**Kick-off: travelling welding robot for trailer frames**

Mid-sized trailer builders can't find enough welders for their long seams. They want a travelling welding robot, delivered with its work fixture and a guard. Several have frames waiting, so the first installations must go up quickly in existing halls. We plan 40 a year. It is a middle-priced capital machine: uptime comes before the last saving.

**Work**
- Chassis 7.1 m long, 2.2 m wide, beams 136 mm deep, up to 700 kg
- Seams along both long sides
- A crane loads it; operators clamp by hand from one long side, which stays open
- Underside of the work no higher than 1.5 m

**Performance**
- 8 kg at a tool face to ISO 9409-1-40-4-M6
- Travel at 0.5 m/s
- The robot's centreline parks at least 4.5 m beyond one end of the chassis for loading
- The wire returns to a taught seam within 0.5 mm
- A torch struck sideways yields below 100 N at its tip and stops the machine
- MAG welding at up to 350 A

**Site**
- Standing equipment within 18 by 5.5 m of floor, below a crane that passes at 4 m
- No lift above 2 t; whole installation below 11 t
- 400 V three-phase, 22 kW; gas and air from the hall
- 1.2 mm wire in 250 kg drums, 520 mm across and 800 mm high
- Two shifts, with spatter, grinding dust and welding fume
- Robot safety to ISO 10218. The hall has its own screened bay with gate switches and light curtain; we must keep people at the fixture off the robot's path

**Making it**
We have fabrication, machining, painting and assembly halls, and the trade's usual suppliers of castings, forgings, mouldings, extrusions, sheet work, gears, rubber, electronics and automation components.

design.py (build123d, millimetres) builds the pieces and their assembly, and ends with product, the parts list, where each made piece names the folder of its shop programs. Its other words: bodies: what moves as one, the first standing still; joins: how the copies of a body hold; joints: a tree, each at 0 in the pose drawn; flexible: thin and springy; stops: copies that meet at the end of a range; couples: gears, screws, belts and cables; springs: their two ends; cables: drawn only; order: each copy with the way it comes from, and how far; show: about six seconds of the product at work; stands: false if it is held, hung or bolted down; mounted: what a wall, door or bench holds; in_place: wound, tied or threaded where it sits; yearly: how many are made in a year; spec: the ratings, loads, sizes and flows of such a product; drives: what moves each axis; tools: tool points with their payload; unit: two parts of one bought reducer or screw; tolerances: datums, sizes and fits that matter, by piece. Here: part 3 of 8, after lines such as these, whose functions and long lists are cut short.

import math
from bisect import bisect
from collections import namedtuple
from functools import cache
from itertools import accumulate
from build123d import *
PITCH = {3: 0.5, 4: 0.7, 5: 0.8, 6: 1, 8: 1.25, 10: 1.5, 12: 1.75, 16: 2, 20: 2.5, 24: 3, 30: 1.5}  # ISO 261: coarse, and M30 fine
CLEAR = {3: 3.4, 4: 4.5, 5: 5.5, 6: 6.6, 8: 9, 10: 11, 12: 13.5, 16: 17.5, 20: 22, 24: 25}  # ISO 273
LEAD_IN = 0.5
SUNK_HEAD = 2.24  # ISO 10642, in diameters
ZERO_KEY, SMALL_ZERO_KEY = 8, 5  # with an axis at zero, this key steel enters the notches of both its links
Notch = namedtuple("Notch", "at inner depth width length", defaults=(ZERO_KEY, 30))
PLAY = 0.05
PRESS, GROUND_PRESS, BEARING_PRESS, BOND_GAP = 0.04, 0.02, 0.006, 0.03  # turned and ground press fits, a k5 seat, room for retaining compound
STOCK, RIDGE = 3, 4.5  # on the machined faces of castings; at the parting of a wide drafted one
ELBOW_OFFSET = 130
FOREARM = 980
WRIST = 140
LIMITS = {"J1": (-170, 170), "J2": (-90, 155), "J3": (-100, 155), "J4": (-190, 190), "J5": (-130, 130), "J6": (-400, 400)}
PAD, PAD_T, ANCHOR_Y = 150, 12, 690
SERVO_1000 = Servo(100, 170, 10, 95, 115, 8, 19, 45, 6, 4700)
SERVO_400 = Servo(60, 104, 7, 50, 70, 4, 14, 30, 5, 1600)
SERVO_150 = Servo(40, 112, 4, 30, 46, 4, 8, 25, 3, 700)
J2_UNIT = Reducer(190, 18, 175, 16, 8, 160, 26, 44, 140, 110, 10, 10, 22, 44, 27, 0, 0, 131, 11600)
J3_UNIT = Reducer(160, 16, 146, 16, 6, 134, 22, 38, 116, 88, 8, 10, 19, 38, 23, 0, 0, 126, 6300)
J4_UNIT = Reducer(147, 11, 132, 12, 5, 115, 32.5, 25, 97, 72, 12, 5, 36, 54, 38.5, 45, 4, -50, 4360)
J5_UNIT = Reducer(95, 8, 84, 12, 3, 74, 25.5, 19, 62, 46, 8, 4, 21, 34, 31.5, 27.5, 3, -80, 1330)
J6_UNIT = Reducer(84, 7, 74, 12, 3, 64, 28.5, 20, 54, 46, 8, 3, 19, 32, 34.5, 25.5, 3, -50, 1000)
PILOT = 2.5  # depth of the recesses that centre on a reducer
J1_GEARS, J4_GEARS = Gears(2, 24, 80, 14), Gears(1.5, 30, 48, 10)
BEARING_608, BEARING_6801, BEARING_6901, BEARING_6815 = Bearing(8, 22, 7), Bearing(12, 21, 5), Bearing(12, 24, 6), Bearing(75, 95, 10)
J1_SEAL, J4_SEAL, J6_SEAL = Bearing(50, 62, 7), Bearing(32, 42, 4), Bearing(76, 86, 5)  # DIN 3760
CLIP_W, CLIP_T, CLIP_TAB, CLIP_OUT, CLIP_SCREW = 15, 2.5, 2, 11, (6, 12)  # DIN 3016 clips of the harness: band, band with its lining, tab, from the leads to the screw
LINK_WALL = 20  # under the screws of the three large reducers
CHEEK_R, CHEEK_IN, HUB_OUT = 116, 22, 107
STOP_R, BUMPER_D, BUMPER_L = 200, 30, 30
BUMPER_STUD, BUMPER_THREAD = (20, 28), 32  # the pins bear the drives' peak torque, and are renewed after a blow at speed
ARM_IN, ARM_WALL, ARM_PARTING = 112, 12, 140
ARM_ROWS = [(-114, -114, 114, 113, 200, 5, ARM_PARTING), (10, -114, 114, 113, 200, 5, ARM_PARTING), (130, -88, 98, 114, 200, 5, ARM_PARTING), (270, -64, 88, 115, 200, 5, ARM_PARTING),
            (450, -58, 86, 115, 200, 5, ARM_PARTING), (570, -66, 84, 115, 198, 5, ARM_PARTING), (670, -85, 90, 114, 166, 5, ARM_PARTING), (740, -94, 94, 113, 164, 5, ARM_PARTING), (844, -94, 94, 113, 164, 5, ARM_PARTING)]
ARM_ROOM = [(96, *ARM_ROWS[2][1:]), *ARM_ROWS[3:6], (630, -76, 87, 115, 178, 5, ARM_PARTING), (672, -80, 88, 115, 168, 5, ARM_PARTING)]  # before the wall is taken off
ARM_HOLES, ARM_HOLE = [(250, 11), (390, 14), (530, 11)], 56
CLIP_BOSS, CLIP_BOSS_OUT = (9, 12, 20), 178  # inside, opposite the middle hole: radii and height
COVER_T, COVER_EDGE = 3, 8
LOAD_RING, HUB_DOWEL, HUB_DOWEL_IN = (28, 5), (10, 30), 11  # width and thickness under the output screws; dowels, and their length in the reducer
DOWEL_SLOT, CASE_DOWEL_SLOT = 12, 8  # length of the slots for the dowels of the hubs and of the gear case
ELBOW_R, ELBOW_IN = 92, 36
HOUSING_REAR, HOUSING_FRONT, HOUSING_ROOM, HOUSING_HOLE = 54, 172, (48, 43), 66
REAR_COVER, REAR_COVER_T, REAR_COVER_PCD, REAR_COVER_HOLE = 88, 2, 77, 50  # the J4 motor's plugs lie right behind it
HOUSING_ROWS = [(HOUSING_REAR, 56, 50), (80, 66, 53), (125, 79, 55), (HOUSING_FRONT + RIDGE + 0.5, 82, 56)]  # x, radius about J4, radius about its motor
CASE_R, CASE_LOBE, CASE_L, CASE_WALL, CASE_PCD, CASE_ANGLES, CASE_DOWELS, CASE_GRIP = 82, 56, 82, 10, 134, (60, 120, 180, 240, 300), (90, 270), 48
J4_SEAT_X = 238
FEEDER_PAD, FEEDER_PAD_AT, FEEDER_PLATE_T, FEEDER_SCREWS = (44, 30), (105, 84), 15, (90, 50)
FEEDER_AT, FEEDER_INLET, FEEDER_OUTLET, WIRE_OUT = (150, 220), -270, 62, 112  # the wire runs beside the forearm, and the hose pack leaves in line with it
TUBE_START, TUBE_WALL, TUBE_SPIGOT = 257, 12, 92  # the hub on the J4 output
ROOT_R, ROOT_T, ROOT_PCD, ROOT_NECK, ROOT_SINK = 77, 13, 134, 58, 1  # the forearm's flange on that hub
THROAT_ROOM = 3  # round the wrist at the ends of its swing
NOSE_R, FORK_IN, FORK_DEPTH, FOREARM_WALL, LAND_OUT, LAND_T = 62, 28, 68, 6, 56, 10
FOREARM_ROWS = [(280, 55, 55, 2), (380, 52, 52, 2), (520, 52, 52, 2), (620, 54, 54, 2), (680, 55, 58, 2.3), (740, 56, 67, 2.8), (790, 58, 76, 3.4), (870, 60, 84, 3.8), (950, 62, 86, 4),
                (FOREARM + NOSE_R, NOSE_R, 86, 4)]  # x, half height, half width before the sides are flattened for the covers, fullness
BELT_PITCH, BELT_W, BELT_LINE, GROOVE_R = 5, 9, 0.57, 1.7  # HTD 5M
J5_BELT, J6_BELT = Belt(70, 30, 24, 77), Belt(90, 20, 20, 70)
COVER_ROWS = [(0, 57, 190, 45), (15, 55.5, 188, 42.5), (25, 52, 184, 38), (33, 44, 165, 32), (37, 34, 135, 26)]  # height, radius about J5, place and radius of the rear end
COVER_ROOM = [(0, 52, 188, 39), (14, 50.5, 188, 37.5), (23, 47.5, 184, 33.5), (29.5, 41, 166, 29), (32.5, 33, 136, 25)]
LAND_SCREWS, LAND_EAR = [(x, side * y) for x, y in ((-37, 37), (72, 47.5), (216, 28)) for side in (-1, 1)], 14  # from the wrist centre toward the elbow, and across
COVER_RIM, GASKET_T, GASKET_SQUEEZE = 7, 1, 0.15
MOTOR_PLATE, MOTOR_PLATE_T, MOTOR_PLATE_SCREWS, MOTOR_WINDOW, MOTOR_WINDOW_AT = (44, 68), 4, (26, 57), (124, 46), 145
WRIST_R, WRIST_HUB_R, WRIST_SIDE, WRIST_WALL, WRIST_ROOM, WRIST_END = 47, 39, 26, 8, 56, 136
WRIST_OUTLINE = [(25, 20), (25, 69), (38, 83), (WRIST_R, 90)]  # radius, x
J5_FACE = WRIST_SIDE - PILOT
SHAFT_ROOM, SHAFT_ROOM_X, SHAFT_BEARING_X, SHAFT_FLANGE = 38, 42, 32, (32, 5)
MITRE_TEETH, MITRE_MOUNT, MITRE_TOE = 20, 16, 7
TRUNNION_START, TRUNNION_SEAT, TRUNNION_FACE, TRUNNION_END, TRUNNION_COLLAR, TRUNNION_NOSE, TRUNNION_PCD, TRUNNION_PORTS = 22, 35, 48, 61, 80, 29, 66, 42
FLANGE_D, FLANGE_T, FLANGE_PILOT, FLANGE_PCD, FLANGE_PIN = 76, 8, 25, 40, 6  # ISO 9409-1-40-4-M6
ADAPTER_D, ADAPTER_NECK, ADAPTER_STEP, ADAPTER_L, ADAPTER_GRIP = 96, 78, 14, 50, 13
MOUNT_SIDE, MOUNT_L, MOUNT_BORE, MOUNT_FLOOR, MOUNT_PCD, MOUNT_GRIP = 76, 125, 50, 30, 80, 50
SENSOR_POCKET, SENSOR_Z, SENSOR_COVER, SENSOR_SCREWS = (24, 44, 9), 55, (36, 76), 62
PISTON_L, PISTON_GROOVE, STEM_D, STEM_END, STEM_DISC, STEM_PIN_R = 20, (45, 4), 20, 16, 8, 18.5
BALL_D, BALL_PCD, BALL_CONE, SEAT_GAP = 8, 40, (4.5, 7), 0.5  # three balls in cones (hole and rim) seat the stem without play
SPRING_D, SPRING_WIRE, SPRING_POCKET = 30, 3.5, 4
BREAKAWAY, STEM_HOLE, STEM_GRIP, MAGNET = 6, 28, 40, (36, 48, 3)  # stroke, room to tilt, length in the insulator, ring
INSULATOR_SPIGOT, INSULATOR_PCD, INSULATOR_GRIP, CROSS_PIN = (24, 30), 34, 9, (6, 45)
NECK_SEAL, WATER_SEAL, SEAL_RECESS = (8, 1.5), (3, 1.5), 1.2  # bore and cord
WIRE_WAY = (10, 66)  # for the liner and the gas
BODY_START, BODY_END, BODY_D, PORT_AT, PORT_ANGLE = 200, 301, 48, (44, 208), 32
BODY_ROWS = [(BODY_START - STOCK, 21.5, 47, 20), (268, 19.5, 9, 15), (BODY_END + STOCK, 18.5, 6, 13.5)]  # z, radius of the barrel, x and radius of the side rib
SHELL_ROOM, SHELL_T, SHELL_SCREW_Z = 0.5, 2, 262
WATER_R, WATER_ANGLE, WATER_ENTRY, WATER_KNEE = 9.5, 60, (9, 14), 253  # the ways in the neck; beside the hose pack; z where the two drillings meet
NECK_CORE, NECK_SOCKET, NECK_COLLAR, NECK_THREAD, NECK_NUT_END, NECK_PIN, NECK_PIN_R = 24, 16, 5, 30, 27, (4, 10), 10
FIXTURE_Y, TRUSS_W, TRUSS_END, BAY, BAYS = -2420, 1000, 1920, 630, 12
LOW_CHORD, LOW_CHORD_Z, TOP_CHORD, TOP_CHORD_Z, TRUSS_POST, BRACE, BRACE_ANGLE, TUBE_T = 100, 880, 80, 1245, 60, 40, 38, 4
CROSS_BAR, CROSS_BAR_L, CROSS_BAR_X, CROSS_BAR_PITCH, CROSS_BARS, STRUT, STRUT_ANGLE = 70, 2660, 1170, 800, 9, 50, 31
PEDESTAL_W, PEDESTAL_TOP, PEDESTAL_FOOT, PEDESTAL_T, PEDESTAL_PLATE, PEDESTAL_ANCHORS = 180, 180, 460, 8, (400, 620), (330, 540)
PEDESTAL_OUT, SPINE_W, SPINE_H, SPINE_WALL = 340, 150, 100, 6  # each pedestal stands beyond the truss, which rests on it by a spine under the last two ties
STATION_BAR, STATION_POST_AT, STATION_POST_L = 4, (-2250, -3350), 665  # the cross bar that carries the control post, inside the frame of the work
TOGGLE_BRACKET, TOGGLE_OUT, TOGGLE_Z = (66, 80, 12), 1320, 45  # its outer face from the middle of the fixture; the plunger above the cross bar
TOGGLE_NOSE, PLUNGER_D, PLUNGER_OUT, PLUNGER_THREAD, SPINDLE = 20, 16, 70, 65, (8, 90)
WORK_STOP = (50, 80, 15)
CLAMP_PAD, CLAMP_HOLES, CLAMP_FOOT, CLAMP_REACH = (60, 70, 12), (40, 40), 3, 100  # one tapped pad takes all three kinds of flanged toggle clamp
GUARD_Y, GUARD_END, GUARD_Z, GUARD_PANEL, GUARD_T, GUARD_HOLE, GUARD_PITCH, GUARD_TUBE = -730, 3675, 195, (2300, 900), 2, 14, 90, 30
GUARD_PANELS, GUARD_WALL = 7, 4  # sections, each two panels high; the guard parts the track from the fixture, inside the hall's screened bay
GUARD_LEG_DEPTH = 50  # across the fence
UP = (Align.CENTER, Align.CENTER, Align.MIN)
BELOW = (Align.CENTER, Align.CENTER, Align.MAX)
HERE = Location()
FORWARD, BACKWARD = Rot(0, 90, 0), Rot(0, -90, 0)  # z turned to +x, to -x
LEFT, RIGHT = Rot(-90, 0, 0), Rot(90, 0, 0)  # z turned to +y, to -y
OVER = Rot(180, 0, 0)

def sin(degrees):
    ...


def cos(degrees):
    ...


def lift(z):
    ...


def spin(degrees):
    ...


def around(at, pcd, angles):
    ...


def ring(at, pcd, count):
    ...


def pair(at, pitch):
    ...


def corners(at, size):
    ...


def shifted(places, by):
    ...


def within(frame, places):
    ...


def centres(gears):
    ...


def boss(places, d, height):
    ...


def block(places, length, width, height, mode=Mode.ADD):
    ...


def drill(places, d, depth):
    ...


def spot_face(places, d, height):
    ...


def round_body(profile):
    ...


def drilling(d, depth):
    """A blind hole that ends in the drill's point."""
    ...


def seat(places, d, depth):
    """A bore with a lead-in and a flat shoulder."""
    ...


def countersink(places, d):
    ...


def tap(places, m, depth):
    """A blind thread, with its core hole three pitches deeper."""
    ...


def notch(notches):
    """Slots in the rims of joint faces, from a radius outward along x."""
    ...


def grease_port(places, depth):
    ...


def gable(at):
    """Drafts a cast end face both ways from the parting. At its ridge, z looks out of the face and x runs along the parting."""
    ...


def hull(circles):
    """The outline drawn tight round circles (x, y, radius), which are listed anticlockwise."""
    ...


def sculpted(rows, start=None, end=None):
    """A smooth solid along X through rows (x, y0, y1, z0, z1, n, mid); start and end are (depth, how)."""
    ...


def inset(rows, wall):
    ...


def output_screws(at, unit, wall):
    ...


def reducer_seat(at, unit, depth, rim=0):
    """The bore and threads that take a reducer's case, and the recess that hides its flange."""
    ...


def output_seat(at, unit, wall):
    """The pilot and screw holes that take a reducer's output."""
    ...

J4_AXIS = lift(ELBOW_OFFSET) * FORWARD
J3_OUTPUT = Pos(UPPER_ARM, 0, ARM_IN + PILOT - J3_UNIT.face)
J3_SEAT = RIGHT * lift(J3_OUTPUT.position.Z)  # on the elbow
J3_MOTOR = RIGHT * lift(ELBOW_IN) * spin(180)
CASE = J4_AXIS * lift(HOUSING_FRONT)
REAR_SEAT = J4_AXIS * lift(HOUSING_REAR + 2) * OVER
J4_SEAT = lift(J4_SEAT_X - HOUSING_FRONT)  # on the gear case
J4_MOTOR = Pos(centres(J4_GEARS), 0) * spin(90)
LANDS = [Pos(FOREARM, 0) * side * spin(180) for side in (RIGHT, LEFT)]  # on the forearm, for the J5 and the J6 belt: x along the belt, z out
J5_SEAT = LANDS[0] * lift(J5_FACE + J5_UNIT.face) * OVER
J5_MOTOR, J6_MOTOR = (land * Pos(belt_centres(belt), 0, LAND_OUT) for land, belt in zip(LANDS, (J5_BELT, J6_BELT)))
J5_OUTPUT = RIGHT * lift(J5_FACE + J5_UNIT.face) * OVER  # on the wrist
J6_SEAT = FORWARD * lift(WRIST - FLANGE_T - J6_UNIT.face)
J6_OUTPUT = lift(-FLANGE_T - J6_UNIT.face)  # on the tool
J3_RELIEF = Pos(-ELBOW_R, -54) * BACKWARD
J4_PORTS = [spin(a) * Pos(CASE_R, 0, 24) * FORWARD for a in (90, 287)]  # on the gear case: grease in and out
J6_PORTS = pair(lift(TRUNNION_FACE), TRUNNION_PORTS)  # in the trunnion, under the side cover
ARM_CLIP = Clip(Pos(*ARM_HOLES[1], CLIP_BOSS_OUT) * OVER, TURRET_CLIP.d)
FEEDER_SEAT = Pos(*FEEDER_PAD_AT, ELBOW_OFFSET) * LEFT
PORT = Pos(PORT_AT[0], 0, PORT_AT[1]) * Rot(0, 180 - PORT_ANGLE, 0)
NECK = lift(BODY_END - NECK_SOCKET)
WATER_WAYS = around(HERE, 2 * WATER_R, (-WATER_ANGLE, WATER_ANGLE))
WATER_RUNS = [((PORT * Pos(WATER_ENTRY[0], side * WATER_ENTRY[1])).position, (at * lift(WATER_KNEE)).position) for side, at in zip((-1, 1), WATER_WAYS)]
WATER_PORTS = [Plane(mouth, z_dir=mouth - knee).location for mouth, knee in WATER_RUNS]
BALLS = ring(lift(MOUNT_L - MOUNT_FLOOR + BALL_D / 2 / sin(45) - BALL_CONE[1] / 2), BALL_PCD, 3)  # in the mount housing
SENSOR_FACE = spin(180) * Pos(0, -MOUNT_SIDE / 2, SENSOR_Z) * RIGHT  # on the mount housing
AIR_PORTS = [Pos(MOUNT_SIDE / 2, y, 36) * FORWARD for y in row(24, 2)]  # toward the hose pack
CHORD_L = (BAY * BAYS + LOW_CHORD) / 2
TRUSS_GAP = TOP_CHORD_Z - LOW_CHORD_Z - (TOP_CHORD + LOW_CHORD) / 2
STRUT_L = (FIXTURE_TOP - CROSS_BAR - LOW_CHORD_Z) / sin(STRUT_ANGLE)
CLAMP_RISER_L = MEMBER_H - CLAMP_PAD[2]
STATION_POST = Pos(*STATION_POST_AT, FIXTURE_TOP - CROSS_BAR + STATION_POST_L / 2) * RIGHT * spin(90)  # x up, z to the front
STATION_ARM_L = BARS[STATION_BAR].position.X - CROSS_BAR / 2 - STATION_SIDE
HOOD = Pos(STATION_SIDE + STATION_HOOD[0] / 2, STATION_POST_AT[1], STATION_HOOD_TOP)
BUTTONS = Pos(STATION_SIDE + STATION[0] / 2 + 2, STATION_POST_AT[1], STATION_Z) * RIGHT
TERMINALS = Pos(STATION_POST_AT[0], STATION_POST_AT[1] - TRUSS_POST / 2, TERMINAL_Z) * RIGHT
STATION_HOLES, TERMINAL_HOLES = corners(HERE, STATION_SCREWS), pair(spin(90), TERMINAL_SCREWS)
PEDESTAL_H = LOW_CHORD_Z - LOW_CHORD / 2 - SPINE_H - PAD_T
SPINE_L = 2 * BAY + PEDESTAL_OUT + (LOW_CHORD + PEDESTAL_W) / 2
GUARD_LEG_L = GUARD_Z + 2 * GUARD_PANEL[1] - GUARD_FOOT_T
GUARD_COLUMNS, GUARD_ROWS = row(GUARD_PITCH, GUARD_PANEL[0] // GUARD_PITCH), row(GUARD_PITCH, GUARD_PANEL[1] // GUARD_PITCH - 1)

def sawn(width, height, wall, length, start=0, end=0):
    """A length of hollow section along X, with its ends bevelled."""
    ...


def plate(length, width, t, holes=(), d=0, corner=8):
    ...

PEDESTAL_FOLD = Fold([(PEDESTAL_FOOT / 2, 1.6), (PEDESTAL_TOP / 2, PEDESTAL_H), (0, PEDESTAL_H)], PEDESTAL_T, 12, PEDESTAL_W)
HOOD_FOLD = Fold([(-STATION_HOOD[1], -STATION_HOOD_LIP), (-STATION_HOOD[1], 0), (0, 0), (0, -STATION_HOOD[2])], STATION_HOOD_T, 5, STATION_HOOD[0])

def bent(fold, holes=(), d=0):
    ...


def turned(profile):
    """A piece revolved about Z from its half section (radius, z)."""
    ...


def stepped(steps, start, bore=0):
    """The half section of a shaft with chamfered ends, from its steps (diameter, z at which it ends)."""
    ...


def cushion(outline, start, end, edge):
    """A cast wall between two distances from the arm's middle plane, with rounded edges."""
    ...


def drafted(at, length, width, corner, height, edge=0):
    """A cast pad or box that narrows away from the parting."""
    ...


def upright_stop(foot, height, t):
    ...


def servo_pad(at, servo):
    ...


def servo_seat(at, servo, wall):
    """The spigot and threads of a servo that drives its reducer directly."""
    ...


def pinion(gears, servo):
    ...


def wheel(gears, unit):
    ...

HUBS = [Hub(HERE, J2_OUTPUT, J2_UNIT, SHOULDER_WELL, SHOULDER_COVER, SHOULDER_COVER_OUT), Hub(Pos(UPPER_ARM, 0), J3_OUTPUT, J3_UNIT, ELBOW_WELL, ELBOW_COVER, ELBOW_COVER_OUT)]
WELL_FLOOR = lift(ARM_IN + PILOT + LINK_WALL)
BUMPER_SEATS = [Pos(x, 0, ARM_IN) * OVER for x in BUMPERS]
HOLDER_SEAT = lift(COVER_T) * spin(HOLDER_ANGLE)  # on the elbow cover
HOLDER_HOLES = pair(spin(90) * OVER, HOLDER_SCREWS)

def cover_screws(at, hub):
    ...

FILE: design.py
@cache
def upper_arm_outside():
    with BuildPart() as arm:
        add(sculpted(ARM_ROWS, (ARM_ROWS[0][2], "barrel"), (ARM_ROWS[-1][2], "barrel")))
        for hub in HUBS:
            with Locations(hub.at * lift(ARM_IN - STOCK)):
                Cone(hub.unit.out / 2 + 9, hub.unit.out / 2 + 14, 16, align=UP)
                Cone(26, 22, 12, align=UP, mode=Mode.SUBTRACT)  # grease pocket
            with Locations(hub.at * lift(ARM_PARTING + 2)):
                Cone(hub.well / 2 - STOCK - 3, hub.well / 2 - STOCK, 70, align=UP, mode=Mode.SUBTRACT)
        with Locations(shifted(BUMPER_SEATS, lift(STOCK))):
            Cone(BUMPER_D / 2 + 7, BUMPER_D / 2 + 3, 12, align=BELOW)
    return arm.part


@cache
def upper_arm_room():
    with BuildPart() as room:
        add(sculpted(inset(ARM_ROOM, ARM_WALL), (24, "dome"), (16, "dome")))
        with Locations(BUMPER_SEATS):
            Cone(17, 21, 46, align=BELOW, mode=Mode.SUBTRACT)
        with Locations(ARM_CLIP.at * OVER):
            Cone(*CLIP_BOSS, align=UP, mode=Mode.SUBTRACT)
        with Locations([(x, y, ARM_PARTING + 5) for x, y in ARM_HOLES]):
            Cone(ARM_HOLE / 2 - 1, ARM_HOLE / 2 + 1, 65, align=BELOW)
    return room.part


@cache
def upper_arm_casting():
    with BuildPart() as casting:
        add(upper_arm_outside())
        add(upper_arm_room(), mode=Mode.SUBTRACT)
    return casting.part


ARM_NOTCHES = [Notch(hub.at * lift(ARM_IN) * spin(-90) * OVER, hub.unit.od / 2 + 1, 14) for hub in HUBS]
# The pilot centres a hub. Its dowels lie in radial slots, shut in by the load ring, and take torque only
DOWEL_SLOTS = [Notch(hub.at * lift(ARM_IN + PILOT) * OVER * spin(a), (hub.unit.out_pcd - DOWEL_SLOT) / 2, LINK_WALL + 0.5, HUB_DOWEL[0] + PLAY, DOWEL_SLOT) for hub in HUBS for a in (0, 180)]


def make_upper_arm():
    with BuildPart() as arm:
        add(upper_arm_casting())
        spot_face([hub.at * lift(ARM_IN) * OVER for hub in HUBS], J2_UNIT.od, STOCK)
        spot_face(BUMPER_SEATS, 2 * BUMPER_D, STOCK)
        tap(BUMPER_SEATS, BUMPER_STUD[0], BUMPER_THREAD)
        tap(ARM_CLIP.at, *CLIP_SCREW)
        for hub in HUBS:
            output_seat(hub.output, hub.unit, LINK_WALL)
            spot_face(hub.at * WELL_FLOOR, hub.well, 80)
            spot_face(hub.at * lift(hub.out), hub.cover + 1, 60)
            drill(hub.at * WELL_FLOOR, 8, LINK_WALL)
            tap(cover_screws(hub.at * lift(hub.out), hub), 5, 11)
        notch(ARM_NOTCHES + DOWEL_SLOTS)
    return arm.part


def load_ring(unit):
    """Hard steel that spreads the preload of the output screws over the aluminium."""
    width, t = LOAD_RING
    with BuildPart() as washer:
        boss(HERE, unit.out_pcd + width, t)
        drill(lift(t), unit.out_pcd - width, t)
        drill(ring(lift(t), unit.out_pcd, unit.out_screws), CLEAR[unit.out_screw], t)
    return washer.part


def make_j2_load_ring():
    return load_ring(J2_UNIT)


def make_j3_load_ring():
    return load_ring(J3_UNIT)


def hub_cover(hub):
    with BuildPart() as cover:
        boss(HERE, hub.cover, COVER_T)
        drill(cover_screws(lift(COVER_T), hub), CLEAR[5], COVER_T)
    return cover.part


def make_shoulder_cover():
    return hub_cover(HUBS[0])


def make_elbow_cover():
    with BuildPart() as cover:
        add(hub_cover(HUBS[1]))
        spot_face(within(HOLDER_SEAT, HOLDER_HOLES), CLEAR[6], COVER_T)
    return cover.part


# ================================================================ elbow
def egg(about_axis, about_motor):
    return hull([(0, 0, about_axis), (centres(J4_GEARS), 0, about_motor)])


ELBOW_NECK = [(0, 0, ELBOW_R - 3), (124, 112, 44)]


@cache
def elbow_outside():
    with BuildPart() as elbow:
        loft([J4_AXIS * lift(x) * egg(a, b) for x, a, b in HOUSING_ROWS])
        fillet(elbow.faces().sort_by(Axis.X)[0].edges(), 12)
        gable(CASE * lift(RIDGE))
        add(cushion(Face(Wire.make_circle(ELBOW_R)), ELBOW_IN + 4, HUB_OUT + STOCK, 5))
        add(cushion(hull(ELBOW_NECK), ELBOW_IN + 6, HUB_OUT - 5, 20))
        add(servo_pad(J3_MOTOR, SERVO_1000))
        add(drafted(FEEDER_SEAT * lift(-28), FEEDER_PAD[0] + 22, FEEDER_PAD[1] + 22, 10, 28 + STOCK))
    return elbow.part


@cache
def elbow_rooms():
    with BuildPart() as motor_room:
        extrude(J4_AXIS * lift(HOUSING_REAR + 10) * egg(*HOUSING_ROOM), amount=150, dir=(1, 0, 0))
        fillet(motor_room.faces().sort_by(Axis.X)[0].edges(), 5)
        boss(J4_AXIS * lift(HOUSING_REAR - 35), HOUSING_HOLE, 60)
    with BuildPart() as hub_room:
        boss(J3_SEAT * lift(STOCK), J3_UNIT.od - 4, 50)
        boss(J3_SEAT * lift(1 - J3_UNIT.depth), J3_UNIT.body - 2 * STOCK, 50)
    return motor_room.part, hub_room.part


@cache
def elbow_casting():
    with BuildPart() as casting:
        add(elbow_outside())
        add(elbow_rooms(), mode=Mode.SUBTRACT)
    return casting.part


ELBOW_NOTCHES = [Notch(RIGHT * lift(HUB_OUT) * spin(-90), J3_UNIT.od / 2 - 5, 6)]


def make_elbow_housing():
    floor = J3_UNIT.depth + PILOT
    with BuildPart() as elbow:
        add(elbow_casting())
        spot_face(CASE, 4 * CASE_R, 2 * STOCK)
        tap(around(CASE, CASE_PCD, CASE_ANGLES), 6, 14)
        drill(around(CASE, CASE_PCD, CASE_DOWELS), 6, 10)
        spot_face(RIGHT * lift(HUB_OUT), 2 * ELBOW_R + 4, STOCK)
        reducer_seat(J3_SEAT, J3_UNIT, floor, HUB_OUT - J3_OUTPUT.position.Z)
        block(J3_MOTOR * OVER, SERVO_1000.frame + 4, SERVO_1000.frame + 4, STOCK, Mode.SUBTRACT)
        servo_seat(J3_MOTOR, SERVO_1000, J3_OUTPUT.position.Z - floor - ELBOW_IN)
        spot_face(FEEDER_SEAT, 90, STOCK)
        tap(corners(FEEDER_SEAT, FEEDER_PAD), 6, 17)
        spot_face(REAR_SEAT, REAR_COVER + 1, STOCK)
        drill(ring(REAR_SEAT, REAR_COVER_PCD, 4), 4, 10)
        grease_port(J3_RELIEF, ELBOW_R - J3_UNIT.body / 2 + 4)
        notch(ELBOW_NOTCHES)
    return elbow.part


def make_rear_cover():
    with BuildPart() as cover:
        boss(HERE, REAR_COVER, REAR_COVER_T)
        drill(lift(REAR_COVER_T), REAR_COVER_HOLE, REAR_COVER_T)
        drill(ring(lift(REAR_COVER_T), REAR_COVER_PCD, 4), CLEAR[4], REAR_COVER_T)
    return cover.part


CASE_NOTCHES = [Notch(lift(CASE_L) * spin(90), J4_UNIT.od / 2 - 5, 6)]
CASE_SLOTS = [Notch(OVER * spin(CASE_DOWELS[1]), (CASE_PCD - CASE_DOWEL_SLOT) / 2, 9, 6 + PLAY, CASE_DOWEL_SLOT)]  # one dowel has a hole, the other a slot that points at it


def make_gear_case():
    with BuildPart() as case:
        extrude(egg(CASE_R, CASE_LOBE), amount=CASE_L, dir=(0, 0, 1))
        with BuildSketch(Plane.XY.offset(CASE_GRIP)):  # the lobe ends above the pinion
            Circle(2 * CASE_R)
            Circle(CASE_R - 2, mode=Mode.SUBTRACT)
        extrude(amount=CASE_L, mode=Mode.SUBTRACT)
        reducer_seat(J4_SEAT, J4_UNIT, J4_SEAT.position.Z - CASE_WALL, CASE_L - J4_SEAT.position.Z)
        seat(lift(CASE_WALL), J4_SEAL.outside, J4_SEAL.width)
        drill(lift(CASE_WALL), J4_SEAL.bore + 2, CASE_WALL)
        seat(J4_MOTOR * OVER, SERVO_400.spigot, SERVO_400.reach + 2)
        tap(ring(J4_MOTOR * OVER, SERVO_400.pcd, 4)[:2], 4, 11)
        drill(ring(J4_MOTOR * OVER, SERVO_400.pcd, 4)[2:], 4, CASE_WALL)
        drill(around(lift(CASE_GRIP), CASE_PCD, CASE_ANGLES), CLEAR[6], CASE_GRIP)
        spot_face(around(lift(CASE_GRIP), CASE_PCD, CASE_ANGLES), 11, CASE_L)
        drill(around(OVER, CASE_PCD, CASE_DOWELS[:1]), 6, 10)
        grease_port(J4_PORTS, CASE_R - J4_UNIT.body / 2 + 2)
        notch(CASE_NOTCHES + CASE_SLOTS)
    return case.part


def make_j4_pinion():
    return pinion(J4_GEARS, SERVO_400)


def make_j4_wheel():
    return wheel(J4_GEARS, J4_UNIT)


def make_feeder_plate():
    x, y = FEEDER_PAD_AT[0] - FEEDER_AT[0], FEEDER_AT[1] - ELBOW_OFFSET
    with BuildPart() as insulator:
        extrude(hull([(-45, -34, 16), (45, -34, 16), (45, 34, 16), (x + 22, y + 15, 12), (x - 22, y + 15, 12)]), amount=FEEDER_PLATE_T, dir=(0, 0, 1))
        drill(corners(lift(FEEDER_PLATE_T), FEEDER_SCREWS) + corners(Pos(x, y, FEEDER_PLATE_T), FEEDER_PAD), CLEAR[6], FEEDER_PLATE_T)
    return insulator.part


def bent_round(d, bore, first, radius, angle, last, ways=()):
    """Rod or tube that rises along Z and bends toward +X, or toward -X if the radius is negative."""
    with BuildPart() as rod:
        with BuildLine(Plane.XZ) as path:
            middle, knee = ((radius * (1 - cos(a)), first + abs(radius) * sin(a)) for a in (angle / 2, angle))
            Line((0, 0), (0, first))
            ThreePointArc((0, first), middle, knee)
            Line(knee, (knee[0] + math.copysign(last * sin(angle), radius), knee[1] + last * cos(angle)))
        with BuildSketch():
            Circle(d / 2)
            if bore:
                Circle(bore / 2, mode=Mode.SUBTRACT)
            for at in ways:
                with Locations(at):
                    Circle(WATER_SEAL[0] / 2, mode=Mode.SUBTRACT)
        sweep(path=path.wire())
    return rod.part


# ================================================================ forearm
J4_OUTPUT = lift(J4_SEAT_X)
TUBE_FLOOR = J4_SEAT_X + J4_UNIT.face + TUBE_WALL
ROOT_X = TUBE_FLOOR - PILOT
TUBE_SCREWS = ring(lift(ROOT_X + ROOT_T - ROOT_SINK), ROOT_PCD, 8)
TUBE_NOTCHES = [Notch(lift(TUBE_START) * spin(90) * OVER, J4_UNIT.od / 2 - 8, 6)]


def forearm_hub_blank():
    with BuildPart() as blank:
        add(turned(stepped([(2 * ROOT_R, ROOT_X), (TUBE_SPIGOT - PLAY, TUBE_FLOOR)], TUBE_START, J4_SEAL.bore)))
        drill(J4_OUTPUT * lift(J4_UNIT.face - PILOT), J4_UNIT.body + 5, 20)
        seat(J4_OUTPUT * lift(J4_UNIT.face - PILOT) * OVER, J4_UNIT.out, PILOT)
    return blank.part


def make_forearm_hub():
    with BuildPart() as hub:
        add(forearm_hub_blank())
        drill(output_screws(J4_OUTPUT, J4_UNIT, TUBE_WALL), CLEAR[J4_UNIT.out_screw], TUBE_WALL)
        drill(ring(lift(ROOT_X), ROOT_PCD, 8), 6, ROOT_X - TUBE_START)
        notch(TUBE_NOTCHES)
    return hub.part


def make_j4_cable_tube():
    return turned(stepped([(J4_SEAL.bore - PLAY, TUBE_FLOOR - TUBE_WALL), (J4_SEAL.bore + PRESS, TUBE_FLOOR), (J4_SEAL.bore + 6, TUBE_FLOOR + 4)], HOUSING_FRONT + 1, J4_SEAL.bore - 7))


@cache
def forearm_outside():
    start, face = ROOT_X - 2 * STOCK, ROOT_X + ROOT_T
    with BuildPart() as arm:
        add(RIGHT * sculpted([(x, -high, high, -wide, wide, n, 0) for x, high, wide, n in FOREARM_ROWS], end=(NOSE_R, "barrel")))
        block(shifted(LANDS, lift(LAND_OUT + STOCK)), 800, 200, 50, Mode.SUBTRACT)
        add(FORWARD * round_body([(0, start), (ROOT_R, start), (ROOT_R, face - 1.5), (ROOT_NECK, face), (ROOT_NECK - 8, face + 16), (0, face + 16)]))
        gable(FORWARD * lift(ROOT_X - RIDGE) * OVER)
    return arm.part


def throats(room):
    """The hollows behind the fork into which the wrist swings."""
    outline = [(r + room, x - room / 2) for r, x in WRIST_OUTLINE] + [(WRIST_R + room, WRIST)]
    return [Pos(FOREARM, 0) * Rot(0, end, 0) * FORWARD * round_body([(0, 10), *outline, (0, WRIST + 10)]) for end in LIMITS["J5"]]


@cache
def forearm_rooms():
    rows = [(x, high - FOREARM_WALL, min(wide - FOREARM_WALL, LAND_OUT - LAND_T), n) for x, high, wide, n in FOREARM_ROWS[1:-2]]
    mouth = TUBE_SPIGOT / 2 - STOCK
    rows = [(ROOT_X - 60, mouth, mouth, 2), (ROOT_X + ROOT_T, mouth, mouth, 2), *rows, (FOREARM - FORK_DEPTH - 8, *rows[-1][1:])]
    with BuildPart() as motor_room:
        add(RIGHT * sculpted([(x, -high, high, -wide, wide, n, 0) for x, high, wide, n in rows]))
        gable(FORWARD * lift(ROOT_X - 55) * OVER)
        add(throats(THROAT_ROOM + FOREARM_WALL), mode=Mode.SUBTRACT)
        for land in LANDS:
            add(drafted(land * Pos(MOTOR_WINDOW_AT, 0, FORK_IN), *MOTOR_WINDOW, 6, LAND_OUT))
    with BuildPart() as fork:
        for land, bore in zip(LANDS, (J5_UNIT.body, FORK_BORE)):
            add(drafted(land * Pos(FORK_DEPTH - 85, 0), 170, 2 * NOSE_R + 50, 8, FORK_IN, 2))
            with Locations(land):
                Cone(bore / 2 - STOCK + 1, bore / 2 - STOCK - 1.5, LAND_OUT + 25, align=UP)
        add(throats(THROAT_ROOM))
    return motor_room.part, fork.part


@cache
def forearm_casting():
    with BuildPart() as casting:
        add(forearm_outside())
        add(forearm_rooms(), mode=Mode.SUBTRACT)
    return casting.part


FORK_BORE = BEARING_6815.outside - 6
J5_SHOULDER = J5_FACE + J5_UNIT.face - J5_UNIT.flange
J5_CASE_SCREWS = ring(J5_SEAT * OVER, J5_UNIT.pcd, J5_UNIT.screws)


def forearm_milled():
    faces, rear = shifted(LANDS, lift(LAND_OUT)), FORWARD * lift(ROOT_X) * OVER
    with BuildPart() as arm:
        add(forearm_casting())
        block(faces, 800, 200, 2 * STOCK, Mode.SUBTRACT)
        tap(corners(J5_MOTOR, MOTOR_PLATE_SCREWS) + corners(J6_MOTOR, MOTOR_PLATE_SCREWS), 4, 7.5)
        drill(corners(J5_MOTOR, MOTOR_PLATE_SCREWS) + corners(J6_MOTOR, MOTOR_PLATE_SCREWS), 4 - PITCH[4], 2 * LAND_T)
        tap([face * Pos(*at) for face in faces for at in LAND_SCREWS], 4, 8.7)
        seat(faces[0], J5_UNIT.od + 1, LAND_OUT - J5_SHOULDER)
        seat(LANDS[0] * lift(J5_SHOULDER), J5_UNIT.body, J5_SHOULDER)
        drill(J5_CASE_SCREWS, J5_UNIT.screw, J5_SHOULDER)
        seat(faces[1], BEARING_6815.outside + BOND_GAP, LAND_OUT - TRUNNION_SEAT + 1)
        drill(faces[1], FORK_BORE, LAND_OUT)
        spot_face(rear, 2 * ROOT_R + 2, 2 * STOCK)
        seat(rear, TUBE_SPIGOT, 10)
    return arm.part


def make_forearm():
    """A closed tube that ends in a fork. The two wrist motors lie across it, just behind the fork."""
    screws = shifted(within(FORWARD, TUBE_SCREWS), lift(ROOT_SINK))
    with BuildPart() as arm:
        add(forearm_milled())
        drill(screws, CLEAR[6], ROOT_T)
        countersink(screws, 6 * SUNK_HEAD + 2 * ROOT_SINK)
    return arm.part


def cover_outline(front, length, rear):
    return hull([(0, 0, front), (length, 0, rear)])


def cover_dome(rows):
    return Solid.make_loft([(lift(z) * cover_outline(*sizes)).outer_wire() for z, *sizes in rows])


@cache
def side_cover_room():
    with BuildPart() as room:
        add(cover_dome(COVER_ROOM))
        with Locations(LAND_SCREWS):
            Cone(LAND_EAR / 2, LAND_EAR / 2 + 1, COVER_ROWS[-1][0], align=UP, mode=Mode.SUBTRACT)
    return room.part


@cache
def side_cover_casting():
    with BuildPart() as casting:
        add(cover_dome(COVER_ROWS))
        add(side_cover_room(), mode=Mode.SUBTRACT)
    return casting.part


COVER_Z = LAND_OUT + GASKET_T - GASKET_SQUEEZE - STOCK
COVER_SCREWS = [Pos(*at, STOCK + COVER_RIM) for at in LAND_SCREWS]


def make_side_cover():
    with BuildPart() as cover:
        add(side_cover_casting())
        split(bisect_by=Plane.XY.offset(STOCK))
        drill(COVER_SCREWS, CLEAR[4], COVER_RIM)
        spot_face(COVER_SCREWS, 10, COVER_ROWS[-1][0])
    return cover.part


def make_cover_gasket():
    with BuildPart() as gasket:
        with BuildSketch():
            add(cover_outline(*COVER_ROWS[0][1:]))
            with BuildSketch(mode=Mode.SUBTRACT):
                add(cover_outline(*COVER_ROOM[0][1:]))
                with Locations(LAND_SCREWS):
                    Circle(LAND_EAR / 2, mode=Mode.SUBTRACT)
        extrude(amount=GASKET_T)
        drill([Pos(*at, GASKET_T) for at in LAND_SCREWS], CLEAR[4], GASKET_T)
    return gasket.part

def make_motor_plate():
    with BuildPart() as carrier:
        with BuildSketch():
            RectangleRounded(*MOTOR_PLATE, 4)
            Circle(SERVO_150.spigot / 2 + 0.1, mode=Mode.SUBTRACT)
            with Locations(corners(HERE, MOTOR_PLATE_SCREWS)):
                SlotCenterToCenter(4, CLEAR[4], mode=Mode.SUBTRACT)  # tightens the belt
        extrude(amount=MOTOR_PLATE_T)
        drill(ring(OVER, SERVO_150.pcd, 4), SERVO_150.screw, MOTOR_PLATE_T)
    return carrier.part


def pitch_radius(teeth):
    return teeth * BELT_PITCH / (2 * math.pi)


def pulley_outline(teeth):
    """HTD 5M, with the first groove on +X."""
    radius = pitch_radius(teeth) - BELT_LINE
    with BuildSketch() as outline:
        Circle(radius)
        with PolarLocations(radius + 0.5, teeth):
            SlotCenterToCenter(2, 2 * GROOVE_R, mode=Mode.SUBTRACT)
    return outline.sketch


PULLEY_FACE = BELT_W + 2
J5_PULLEY_Z = J5_FACE + J5_UNIT.face + J5_UNIT.end - PILOT
J5_PULLEY_L, J5_PULLEY_GRIP = J5_BELT.out + PULLEY_FACE / 2 - J5_PULLEY_Z, 5
J6_PULLEY_Z, J6_PULLEY_BORE = J6_BELT.out - PULLEY_FACE / 2, 10
PULLEY_PIN, PULLEY_PIN_AT = (3, 24), Pos(pitch_radius(J6_BELT.driven), 0, PULLEY_FACE / 2) * FORWARD


def make_j5_pulley():
    screws = ring(lift(PILOT + J5_PULLEY_GRIP), J5_UNIT.in_pcd, 6)
    with BuildPart() as pulley:
        extrude(pulley_outline(J5_BELT.driven), amount=J5_PULLEY_L)
        seat(OVER, J5_UNIT.hub, PILOT)
        drill(screws, CLEAR[3], J5_PULLEY_GRIP)
        spot_face(screws, 6.2, J5_PULLEY_L)
    return pulley.part


def make_j6_pulley():
    with BuildPart() as pulley:
        extrude(pulley_outline(J6_BELT.driven), amount=PULLEY_FACE)
        seat(OVER, J6_PULLEY_BORE, PULLEY_FACE)
        drill(PULLEY_PIN_AT, PULLEY_PIN[0], 2 * PULLEY_PIN_AT.position.X)
    return pulley.part


# ================================================================ wrist
@cache
def wrist_outside():
    end = WRIST_END + 2 * STOCK
    with BuildPart() as wrist:
        boss(RIGHT * lift(-WRIST_SIDE - 2 * STOCK), 2 * WRIST_HUB_R, 2 * WRIST_SIDE + 4 * STOCK)
        for side in (RIGHT, LEFT):
            gable(side * lift(WRIST_SIDE + STOCK))
        add(FORWARD * round_body([(0, WRIST_OUTLINE[0][1]), *WRIST_OUTLINE, (WRIST_R, end), (0, end)]))
        gable(FORWARD * lift(WRIST_END + STOCK) * spin(90))
    return wrist.part


@cache
def wrist_room():
    mouth, floor = WRIST_END + 30, J6_SEAT.position.X - J6_UNIT.depth + STOCK
    with BuildPart() as room:
        add(FORWARD * turned(stepped([(BEARING_608.outside - 2 * STOCK, SHAFT_ROOM_X + STOCK), (SHAFT_ROOM - 2 * STOCK, floor), (J6_UNIT.body - 2 * STOCK, mouth + STOCK)], 0)))
        gable(FORWARD * lift(mouth) * spin(90))
        boss(LEFT * lift(WRIST_WALL + STOCK - J5_FACE), WRIST_ROOM - 2 * STOCK, 2 * WRIST_SIDE + 20)
        gable(LEFT * lift(WRIST_SIDE + 30))
    return room.part


@cache
def wrist_casting():
    with BuildPart() as casting:
        add(wrist_outside())
        add(wrist_room(), mode=Mode.SUBTRACT)
    return casting.part


WRIST_NOTCHES = [Notch(FORWARD * lift(WRIST_END) * spin(180), WRIST_R - 2, 4, SMALL_ZERO_KEY)]
TRUNNION_SCREWS = ring(lift(TRUNNION_FACE), TRUNNION_PCD, 6)


def make_wrist_body():
    open_side, shoulder = LEFT * lift(WRIST_SIDE), J6_SEAT.position.X
    with BuildPart() as wrist:
        add(wrist_casting())
        split(bisect_by=Plane.YZ.offset(WRIST_END), keep=Keep.BOTTOM)
        spot_face([RIGHT * lift(WRIST_SIDE), open_side], 2 * WRIST_HUB_R + 2, STOCK)
        output_seat(J5_OUTPUT, J5_UNIT, WRIST_WALL)
        seat(open_side, WRIST_ROOM, WRIST_SIDE + J5_FACE - WRIST_WALL)
        tap(ring(open_side, TRUNNION_PCD, 6), 4, 10)
        reducer_seat(J6_SEAT, J6_UNIT, J6_UNIT.depth + LEAD_IN, WRIST_END - shoulder)
        drill(J6_SEAT, SHAFT_ROOM, shoulder - SHAFT_ROOM_X)
        seat(FORWARD * lift(SHAFT_ROOM_X), BEARING_608.outside + BOND_GAP, SHAFT_ROOM_X - 20)
        notch(WRIST_NOTCHES)
    return wrist.part


FRONT_BEARING_END, OUTER_BEARING_Z = TRUNNION_START + BEARING_6901.width, TRUNNION_END - BEARING_6801.width


def trunnion_blank():
    steps = [(WRIST_ROOM - PLAY, WRIST_SIDE), (BEARING_6815.bore - BOND_GAP, TRUNNION_SEAT + BEARING_6815.width), (TRUNNION_COLLAR, TRUNNION_FACE), (TRUNNION_NOSE, TRUNNION_END)]
    with BuildPart() as blank:
        add(turned(stepped(steps, TRUNNION_START, BEARING_6801.outside + BOND_GAP)))
        seat(lift(TRUNNION_START) * OVER, BEARING_6901.outside + BOND_GAP, BEARING_6901.width)
        spot_face(HERE, BEARING_6901.outside - 2, OUTER_BEARING_Z - 1)
    return blank.part


def make_wrist_trunnion():
    """Carries the wrist in the second cheek of the fork, holds the cross shaft and shuts the room of the mitre gears."""
    with BuildPart() as trunnion:
        add(trunnion_blank())
        drill(TRUNNION_SCREWS, CLEAR[4], TRUNNION_FACE)
        drill(J6_PORTS, 8, TRUNNION_FACE)
    return trunnion.part


MITRE_BORE, MITRE_HUB, MITRE_PIN_D = 6, 16, 2
MITRE_PIN = Pos(0, MITRE_HUB / 2, MITRE_MOUNT - 2.8) * LEFT
J6_HUB_X = WRIST - FLANGE_T - J6_UNIT.face - J6_UNIT.end
CROSS_SHAFT = [(MITRE_BORE, MITRE_MOUNT), (BEARING_6901.bore + BEARING_PRESS, FRONT_BEARING_END), (14, OUTER_BEARING_Z), (BEARING_6801.bore + BEARING_PRESS, J6_PULLEY_Z), (J6_PULLEY_BORE + GROUND_PRESS, J6_PULLEY_Z + PULLEY_FACE)]
J6_SHAFT = [(MITRE_BORE, MITRE_MOUNT), (BEARING_608.bore + BEARING_PRESS, SHAFT_BEARING_X + BEARING_608.width), (12, J6_HUB_X - SHAFT_FLANGE[1]), (SHAFT_FLANGE[0], J6_HUB_X), (J6_UNIT.bore, J6_HUB_X + 8)]


def mitre_shaft(steps):
    with BuildPart() as shaft:
        add(turned(stepped(steps, MITRE_TOE + 1)))
        drill(MITRE_PIN, MITRE_PIN_D, MITRE_HUB)
    return shaft.part


def make_cross_shaft():
    with BuildPart() as shaft:
        add(mitre_shaft(CROSS_SHAFT))
        drill(lift(J6_PULLEY_Z) * PULLEY_PIN_AT, PULLEY_PIN[0], 2 * PULLEY_PIN_AT.position.X)
    return shaft.part


def make_j6_shaft():
    with BuildPart() as shaft:
        add(mitre_shaft(J6_SHAFT))
        drill(ring(lift(J6_HUB_X), J6_UNIT.in_pcd, 6), CLEAR[J6_UNIT.in_screw], SHAFT_FLANGE[1])
    return shaft.part


FLANGE_GRIP = 4.5


def tool_flange_blank():
    with BuildPart() as blank:
        add(turned(stepped([(FLANGE_D, 0)], -FLANGE_T - PILOT)))
        seat(HERE, FLANGE_PILOT, FLANGE_T - 2)  # its floor shuts the grease in
        seat(lift(-FLANGE_T - PILOT) * OVER, J6_UNIT.out, PILOT)
    return blank.part


FLANGE_NOTCHES = [Notch(HERE, FLANGE_D / 2 - 6, 3, SMALL_ZERO_KEY)]


def make_tool_flange():
    screws = output_screws(J6_OUTPUT, J6_UNIT, FLANGE_GRIP)
    with BuildPart() as flange:
        add(tool_flange_blank())
        drill(screws, CLEAR[3], FLANGE_GRIP)
        spot_face(screws, 6.2, FLANGE_T)
        drill(ring(HERE, FLANGE_PCD, 4), 6, FLANGE_T)
        drill(Pos(FLANGE_PCD / 2, 0), FLANGE_PIN, FLANGE_T)
        notch(FLANGE_NOTCHES)
    return flange.part


# ================================================================ torch
PLUG_SINK = 3


def adapter_blank():
    with BuildPart() as blank:
        add(turned(stepped([(FLANGE_PILOT - PLAY, 0), (ADAPTER_NECK, ADAPTER_STEP), (ADAPTER_D, ADAPTER_L)], -4, 18)))
        seat(lift(ADAPTER_L), MOUNT_BORE, PLUG_SINK)
        drill(lift(ADAPTER_L), 26, 24)
    return blank.part


def make_torch_adapter():
    with BuildPart() as adapter:
        add(adapter_blank())
        drill(ring(lift(ADAPTER_GRIP), FLANGE_PCD, 4), CLEAR[6], ADAPTER_GRIP)
        spot_face(ring(lift(ADAPTER_GRIP), FLANGE_PCD, 4), 11, ADAPTER_L)
        drill(Pos(FLANGE_PCD / 2, 0) * OVER, FLANGE_PIN, 10)
        tap(ring(lift(ADAPTER_L), MOUNT_PCD, 4), 5, 12)
    return adapter.part


MOUNT_SEAT = MOUNT_L - MOUNT_FLOOR


def make_mount_housing():
    with BuildPart() as housing:
        Box(MOUNT_SIDE, MOUNT_SIDE, MOUNT_L, align=UP)
        chamfer(housing.edges().filter_by(Axis.Z), 5)
        seat(OVER, MOUNT_BORE, MOUNT_SEAT + SEAT_GAP)
        drill(shifted(BALLS, lift(BALL_D / 2)), BALL_D, BALL_D)
        drill(lift(MOUNT_L), STEM_HOLE, MOUNT_FLOOR)
        drill(Pos(STEM_PIN_R, 0, MOUNT_L), 4, MOUNT_FLOOR)
        drill(ring(lift(MOUNT_GRIP), MOUNT_PCD, 4), CLEAR[5], MOUNT_GRIP)
        spot_face(ring(lift(MOUNT_GRIP), MOUNT_PCD, 4), 9.5, MOUNT_L)
        with BuildSketch(Plane(SENSOR_FACE)):
            RectangleRounded(*SENSOR_POCKET[:2], 6.5)
        extrude(amount=-SENSOR_POCKET[2], mode=Mode.SUBTRACT)
        tap(pair(SENSOR_FACE * spin(90), SENSOR_SCREWS), 4, 7.5)
        drill(AIR_PORTS, 5, MOUNT_SIDE / 2 - 16)
    return housing.part


def make_sensor_cover():
    return plate(*SENSOR_COVER, 2, pair(spin(90), SENSOR_SCREWS) + [Pos(0, -18)], CLEAR[4], 4)


def make_piston():
    with BuildPart() as piston:
        add(turned(stepped([(MOUNT_BORE - 2 * PLAY, (PISTON_L - PISTON_GROOVE[1]) / 2), (PISTON_GROOVE[0], (PISTON_L + PISTON_GROOVE[1]) / 2), (MOUNT_BORE - 2 * PLAY, PISTON_L)], 0)))
        drill(lift(PISTON_L), SPRING_D + 2, SPRING_POCKET)
    return piston.part


SPRING_Z = PISTON_L - PLUG_SINK - SPRING_POCKET
SPRING_L = MOUNT_SEAT - STEM_DISC - PISTON_L + SPRING_POCKET - SPRING_Z


def make_piston_spring():
    with BuildPart() as spring:
        boss(HERE, SPRING_D, SPRING_L)
        spot_face(HERE, SPRING_D - 2 * SPRING_WIRE, SPRING_L)
    return spring.part


def stem_blank():
    """The disc runs clear of the bore, so that it can tip over two balls or ride up all three, and lift the piston."""
    return turned(stepped([(MOUNT_BORE - 4, MOUNT_SEAT - 2), (MOUNT_BORE - SEAT_GAP, MOUNT_SEAT), (STEM_D, MOUNT_L + BREAKAWAY), (STEM_END - BOND_GAP, MOUNT_L + BREAKAWAY + STEM_GRIP)], MOUNT_SEAT - STEM_DISC))


def make_torch_stem():
    with BuildPart() as stem:
        add(stem_blank())
        drill(ring(lift(MOUNT_SEAT), BALL_PCD, 3), BALL_CONE[0], STEM_DISC)
        countersink(ring(lift(MOUNT_SEAT), BALL_PCD, 3), BALL_CONE[1])
        drill(Pos(STEM_PIN_R, 0, MOUNT_SEAT), 7, STEM_DISC)  # the pin runs free in it, and only keeps the cones within reach of the balls
        drill(lift(-ADAPTER_L) * CROSS_PIN_AT, CROSS_PIN[0], BODY_D)
    return stem.part


INSULATOR_START = ADAPTER_L + MOUNT_L + BREAKAWAY
CROSS_PIN_AT = Pos(0, -BODY_D / 2, (INSULATOR_START + BODY_START) / 2) * RIGHT
INSULATOR_SCREWS = ring(lift(BODY_START - INSULATOR_GRIP) * OVER, INSULATOR_PCD, 4)
SHELL_SCREW = Pos(-BODY_ROWS[1][1] - SHELL_ROOM, 0, SHELL_SCREW_Z) * BACKWARD
WIRE_BEND = NECK * Rot(0, -PORT_ANGLE / 2, 0)
TORCH_WAYS = [(PORT, *WIRE_WAY), (WIRE_BEND, NECK_SEAL[0], 28), *((NECK * at, WATER_SEAL[0], NECK.position.Z - WATER_KNEE + 1) for at in WATER_WAYS),
              *((port, 6 - PITCH[6], round((mouth - knee).length)) for port, (mouth, knee) in zip(WATER_PORTS, WATER_RUNS))]


def insulator_blank():
    return turned(stepped([(BODY_D, BODY_START), (INSULATOR_SPIGOT[0] - 2 * PLAY, BODY_START + INSULATOR_SPIGOT[1])], INSULATOR_START))


def make_torch_insulator():
    """Keeps the welding voltage off the mount and the arm: pinned to the stem, screwed to the body with the heads sunk deep."""
    with BuildPart() as insulator:
        add(insulator_blank())
        seat(lift(INSULATOR_START) * OVER, STEM_END, STEM_GRIP + 1)
        drill(CROSS_PIN_AT, CROSS_PIN[0], BODY_D)
        drill(INSULATOR_SCREWS, CLEAR[4], INSULATOR_GRIP)
        spot_face(INSULATOR_SCREWS, 8, BODY_START - INSULATOR_START)
    return insulator.part


def torch_wedge(more):
    with BuildPart() as wedge:
        loft([lift(z) * hull([(0, 0, barrel + more), (x, 0, rib + more)]) for z, barrel, x, rib in BODY_ROWS], ruled=True)
    return wedge.part


@cache
def torch_body_casting():
    with BuildPart() as casting:
        add(torch_wedge(0))
        gable(lift(BODY_END + 2.5))
        gable(lift(BODY_START - 2.5) * OVER)
        gable(PORT * lift(2.5))
        split(bisect_by=Plane(PORT * lift(2 * STOCK)), keep=Keep.BOTTOM)
    return casting.part


def make_torch_body():
    """Leads current, gas, wire and water from the hose pack to the neck, whose collar the nut presses on the floor of the socket."""
    with BuildPart() as body:
        add(torch_body_casting())
        spot_face([lift(BODY_END), lift(BODY_START) * OVER, PORT], 2 * BODY_D, STOCK)
        seat(lift(BODY_START) * OVER, INSULATOR_SPIGOT[0], INSULATOR_SPIGOT[1] + 0.5)
        tap(shifted(INSULATOR_SCREWS, lift(-INSULATOR_GRIP)), 4, 12.5)
        drill(lift(BODY_END), NECK_THREAD - PITCH[NECK_THREAD], NECK_SOCKET)
        drill(lift(BODY_END), NECK_THREAD, NECK_SOCKET - NECK_COLLAR)
        drill(NECK, NECK_SEAL[0] + 2 * NECK_SEAL[1], SEAL_RECESS)
        drill(within(NECK, WATER_WAYS), WATER_SEAL[0] + 2 * WATER_SEAL[1], SEAL_RECESS)
        drill(NECK * Pos(-NECK_PIN_R, 0), NECK_PIN[0], 7)
        tap(PORT, 16, 15)
        drill(shifted(WATER_PORTS, lift(1)), 6, 10)
        add([at * drilling(d, depth) for at, d, depth in TORCH_WAYS], mode=Mode.SUBTRACT)
        tap(SHELL_SCREW, 5, 8)
    return body.part


def make_torch_shell():
    """Covers the live body. It slides on from the front."""
    with BuildPart() as shell:
        add(torch_wedge(SHELL_ROOM + SHELL_T))
        boss(SHELL_SCREW, 11, SHELL_T + 1)
        add(torch_wedge(SHELL_ROOM), mode=Mode.SUBTRACT)
        for end in (lift(BODY_END), lift(BODY_START) * OVER, PORT * lift(STOCK)):
            split(bisect_by=Plane(end), keep=Keep.BOTTOM)
        extrude(Face(shell.faces().sort_by(Axis.Z)[-1].outer_wire()), amount=SHELL_T, dir=(0, 0, 1))
        drill(lift(BODY_END + SHELL_T), NECK_THREAD + 1, SHELL_T)
        drill(SHELL_SCREW * lift(SHELL_T + 1), CLEAR[5], 2 * SHELL_T + 1)
    return shell.part


# ================================================================ fixture and guard
def make_lower_chord():
    return sawn(LOW_CHORD, LOW_CHORD, TUBE_T, CHORD_L)


def make_top_chord():
    return sawn(TOP_CHORD, TOP_CHORD, TUBE_T, CHORD_L)


def make_truss_post():
    return sawn(TRUSS_POST, TRUSS_POST, TUBE_T, TRUSS_GAP)


def make_truss_brace():
    return sawn(BRACE, BRACE, TUBE_T, TRUSS_GAP / sin(BRACE_ANGLE), BRACE_ANGLE - 90, BRACE_ANGLE - 90)


def make_truss_tie():
    return sawn(LOW_CHORD, LOW_CHORD, TUBE_T, TRUSS_W - LOW_CHORD)


def make_cross_bar():
    return sawn(CROSS_BAR, CROSS_BAR, TUBE_T, CROSS_BAR_L)


def make_strut():
    return sawn(STRUT, STRUT, TUBE_T, STRUT_L, STRUT_ANGLE, STRUT_ANGLE - 90)


def make_pedestal_hood():
    return bent(PEDESTAL_FOLD)


def make_pedestal_side():
    with BuildPart() as side:
        with BuildSketch():
            Polygon((-PEDESTAL_FOOT / 2, 0), (PEDESTAL_FOOT / 2, 0), (PEDESTAL_TOP / 2, PEDESTAL_H), (-PEDESTAL_TOP / 2, PEDESTAL_H), align=None)
        extrude(amount=PEDESTAL_T)
        drill(Pos(0, 60, PEDESTAL_T), 22, PEDESTAL_T)  # vent
    return side.part


def make_pedestal_plate():
    return plate(*PEDESTAL_PLATE, PAD_T, corners(HERE, PEDESTAL_ANCHORS), CLEAR[20])


def make_truss_spine():
    return sawn(SPINE_W, SPINE_H, SPINE_WALL, SPINE_L)


def make_station_arm():
    return sawn(BRACE, BRACE, TUBE_T, STATION_ARM_L)


def make_station_post():
    with BuildPart() as post:
        add(sawn(TRUSS_POST, TRUSS_POST, TUBE_T, STATION_POST_L))
        drill(within(STATION_POST.inverse() * TERMINALS, TERMINAL_HOLES), 4, TUBE_T)
    return post.part


def make_station_hood():
    """It keeps the spatter off the control panel."""
    return bent(HOOD_FOLD, within(HOOD.inverse() * BUTTONS, STATION_HOLES), 4)


def make_clamp_riser():
    return sawn(STRUT, STRUT, TUBE_T, CLAMP_RISER_L)


def make_clamp_pad():
    return plate(*CLAMP_PAD, corners(HERE, CLAMP_HOLES), 6, 4)


def make_clamp_bracket():
    width, height, t = TOGGLE_BRACKET
    with BuildPart() as bracket:
        with Locations((0, height / 2 - TOGGLE_Z, -t)):
            add(plate(width, height, t, corner=4))
        drill(HERE, TOGGLE_NOSE, t)
    return bracket.part


def make_work_stop():
    return upright_stop(*WORK_STOP)


def make_guard_panel():
    holes = [Wire.make_circle(GUARD_HOLE / 2, Plane((x, y, 0))) for x in GUARD_COLUMNS for y in GUARD_ROWS]
    with BuildPart() as panel:
        extrude(Face(Wire.make_rect(*GUARD_PANEL), holes), amount=GUARD_T, dir=(0, 0, 1))
    return panel.part


def make_guard_rail():
    return sawn(GUARD_TUBE, GUARD_TUBE, GUARD_WALL, GUARD_PANEL[0])


def make_guard_leg():
    return sawn(GUARD_LEG_DEPTH, GUARD_TUBE, GUARD_WALL, GUARD_LEG_L)
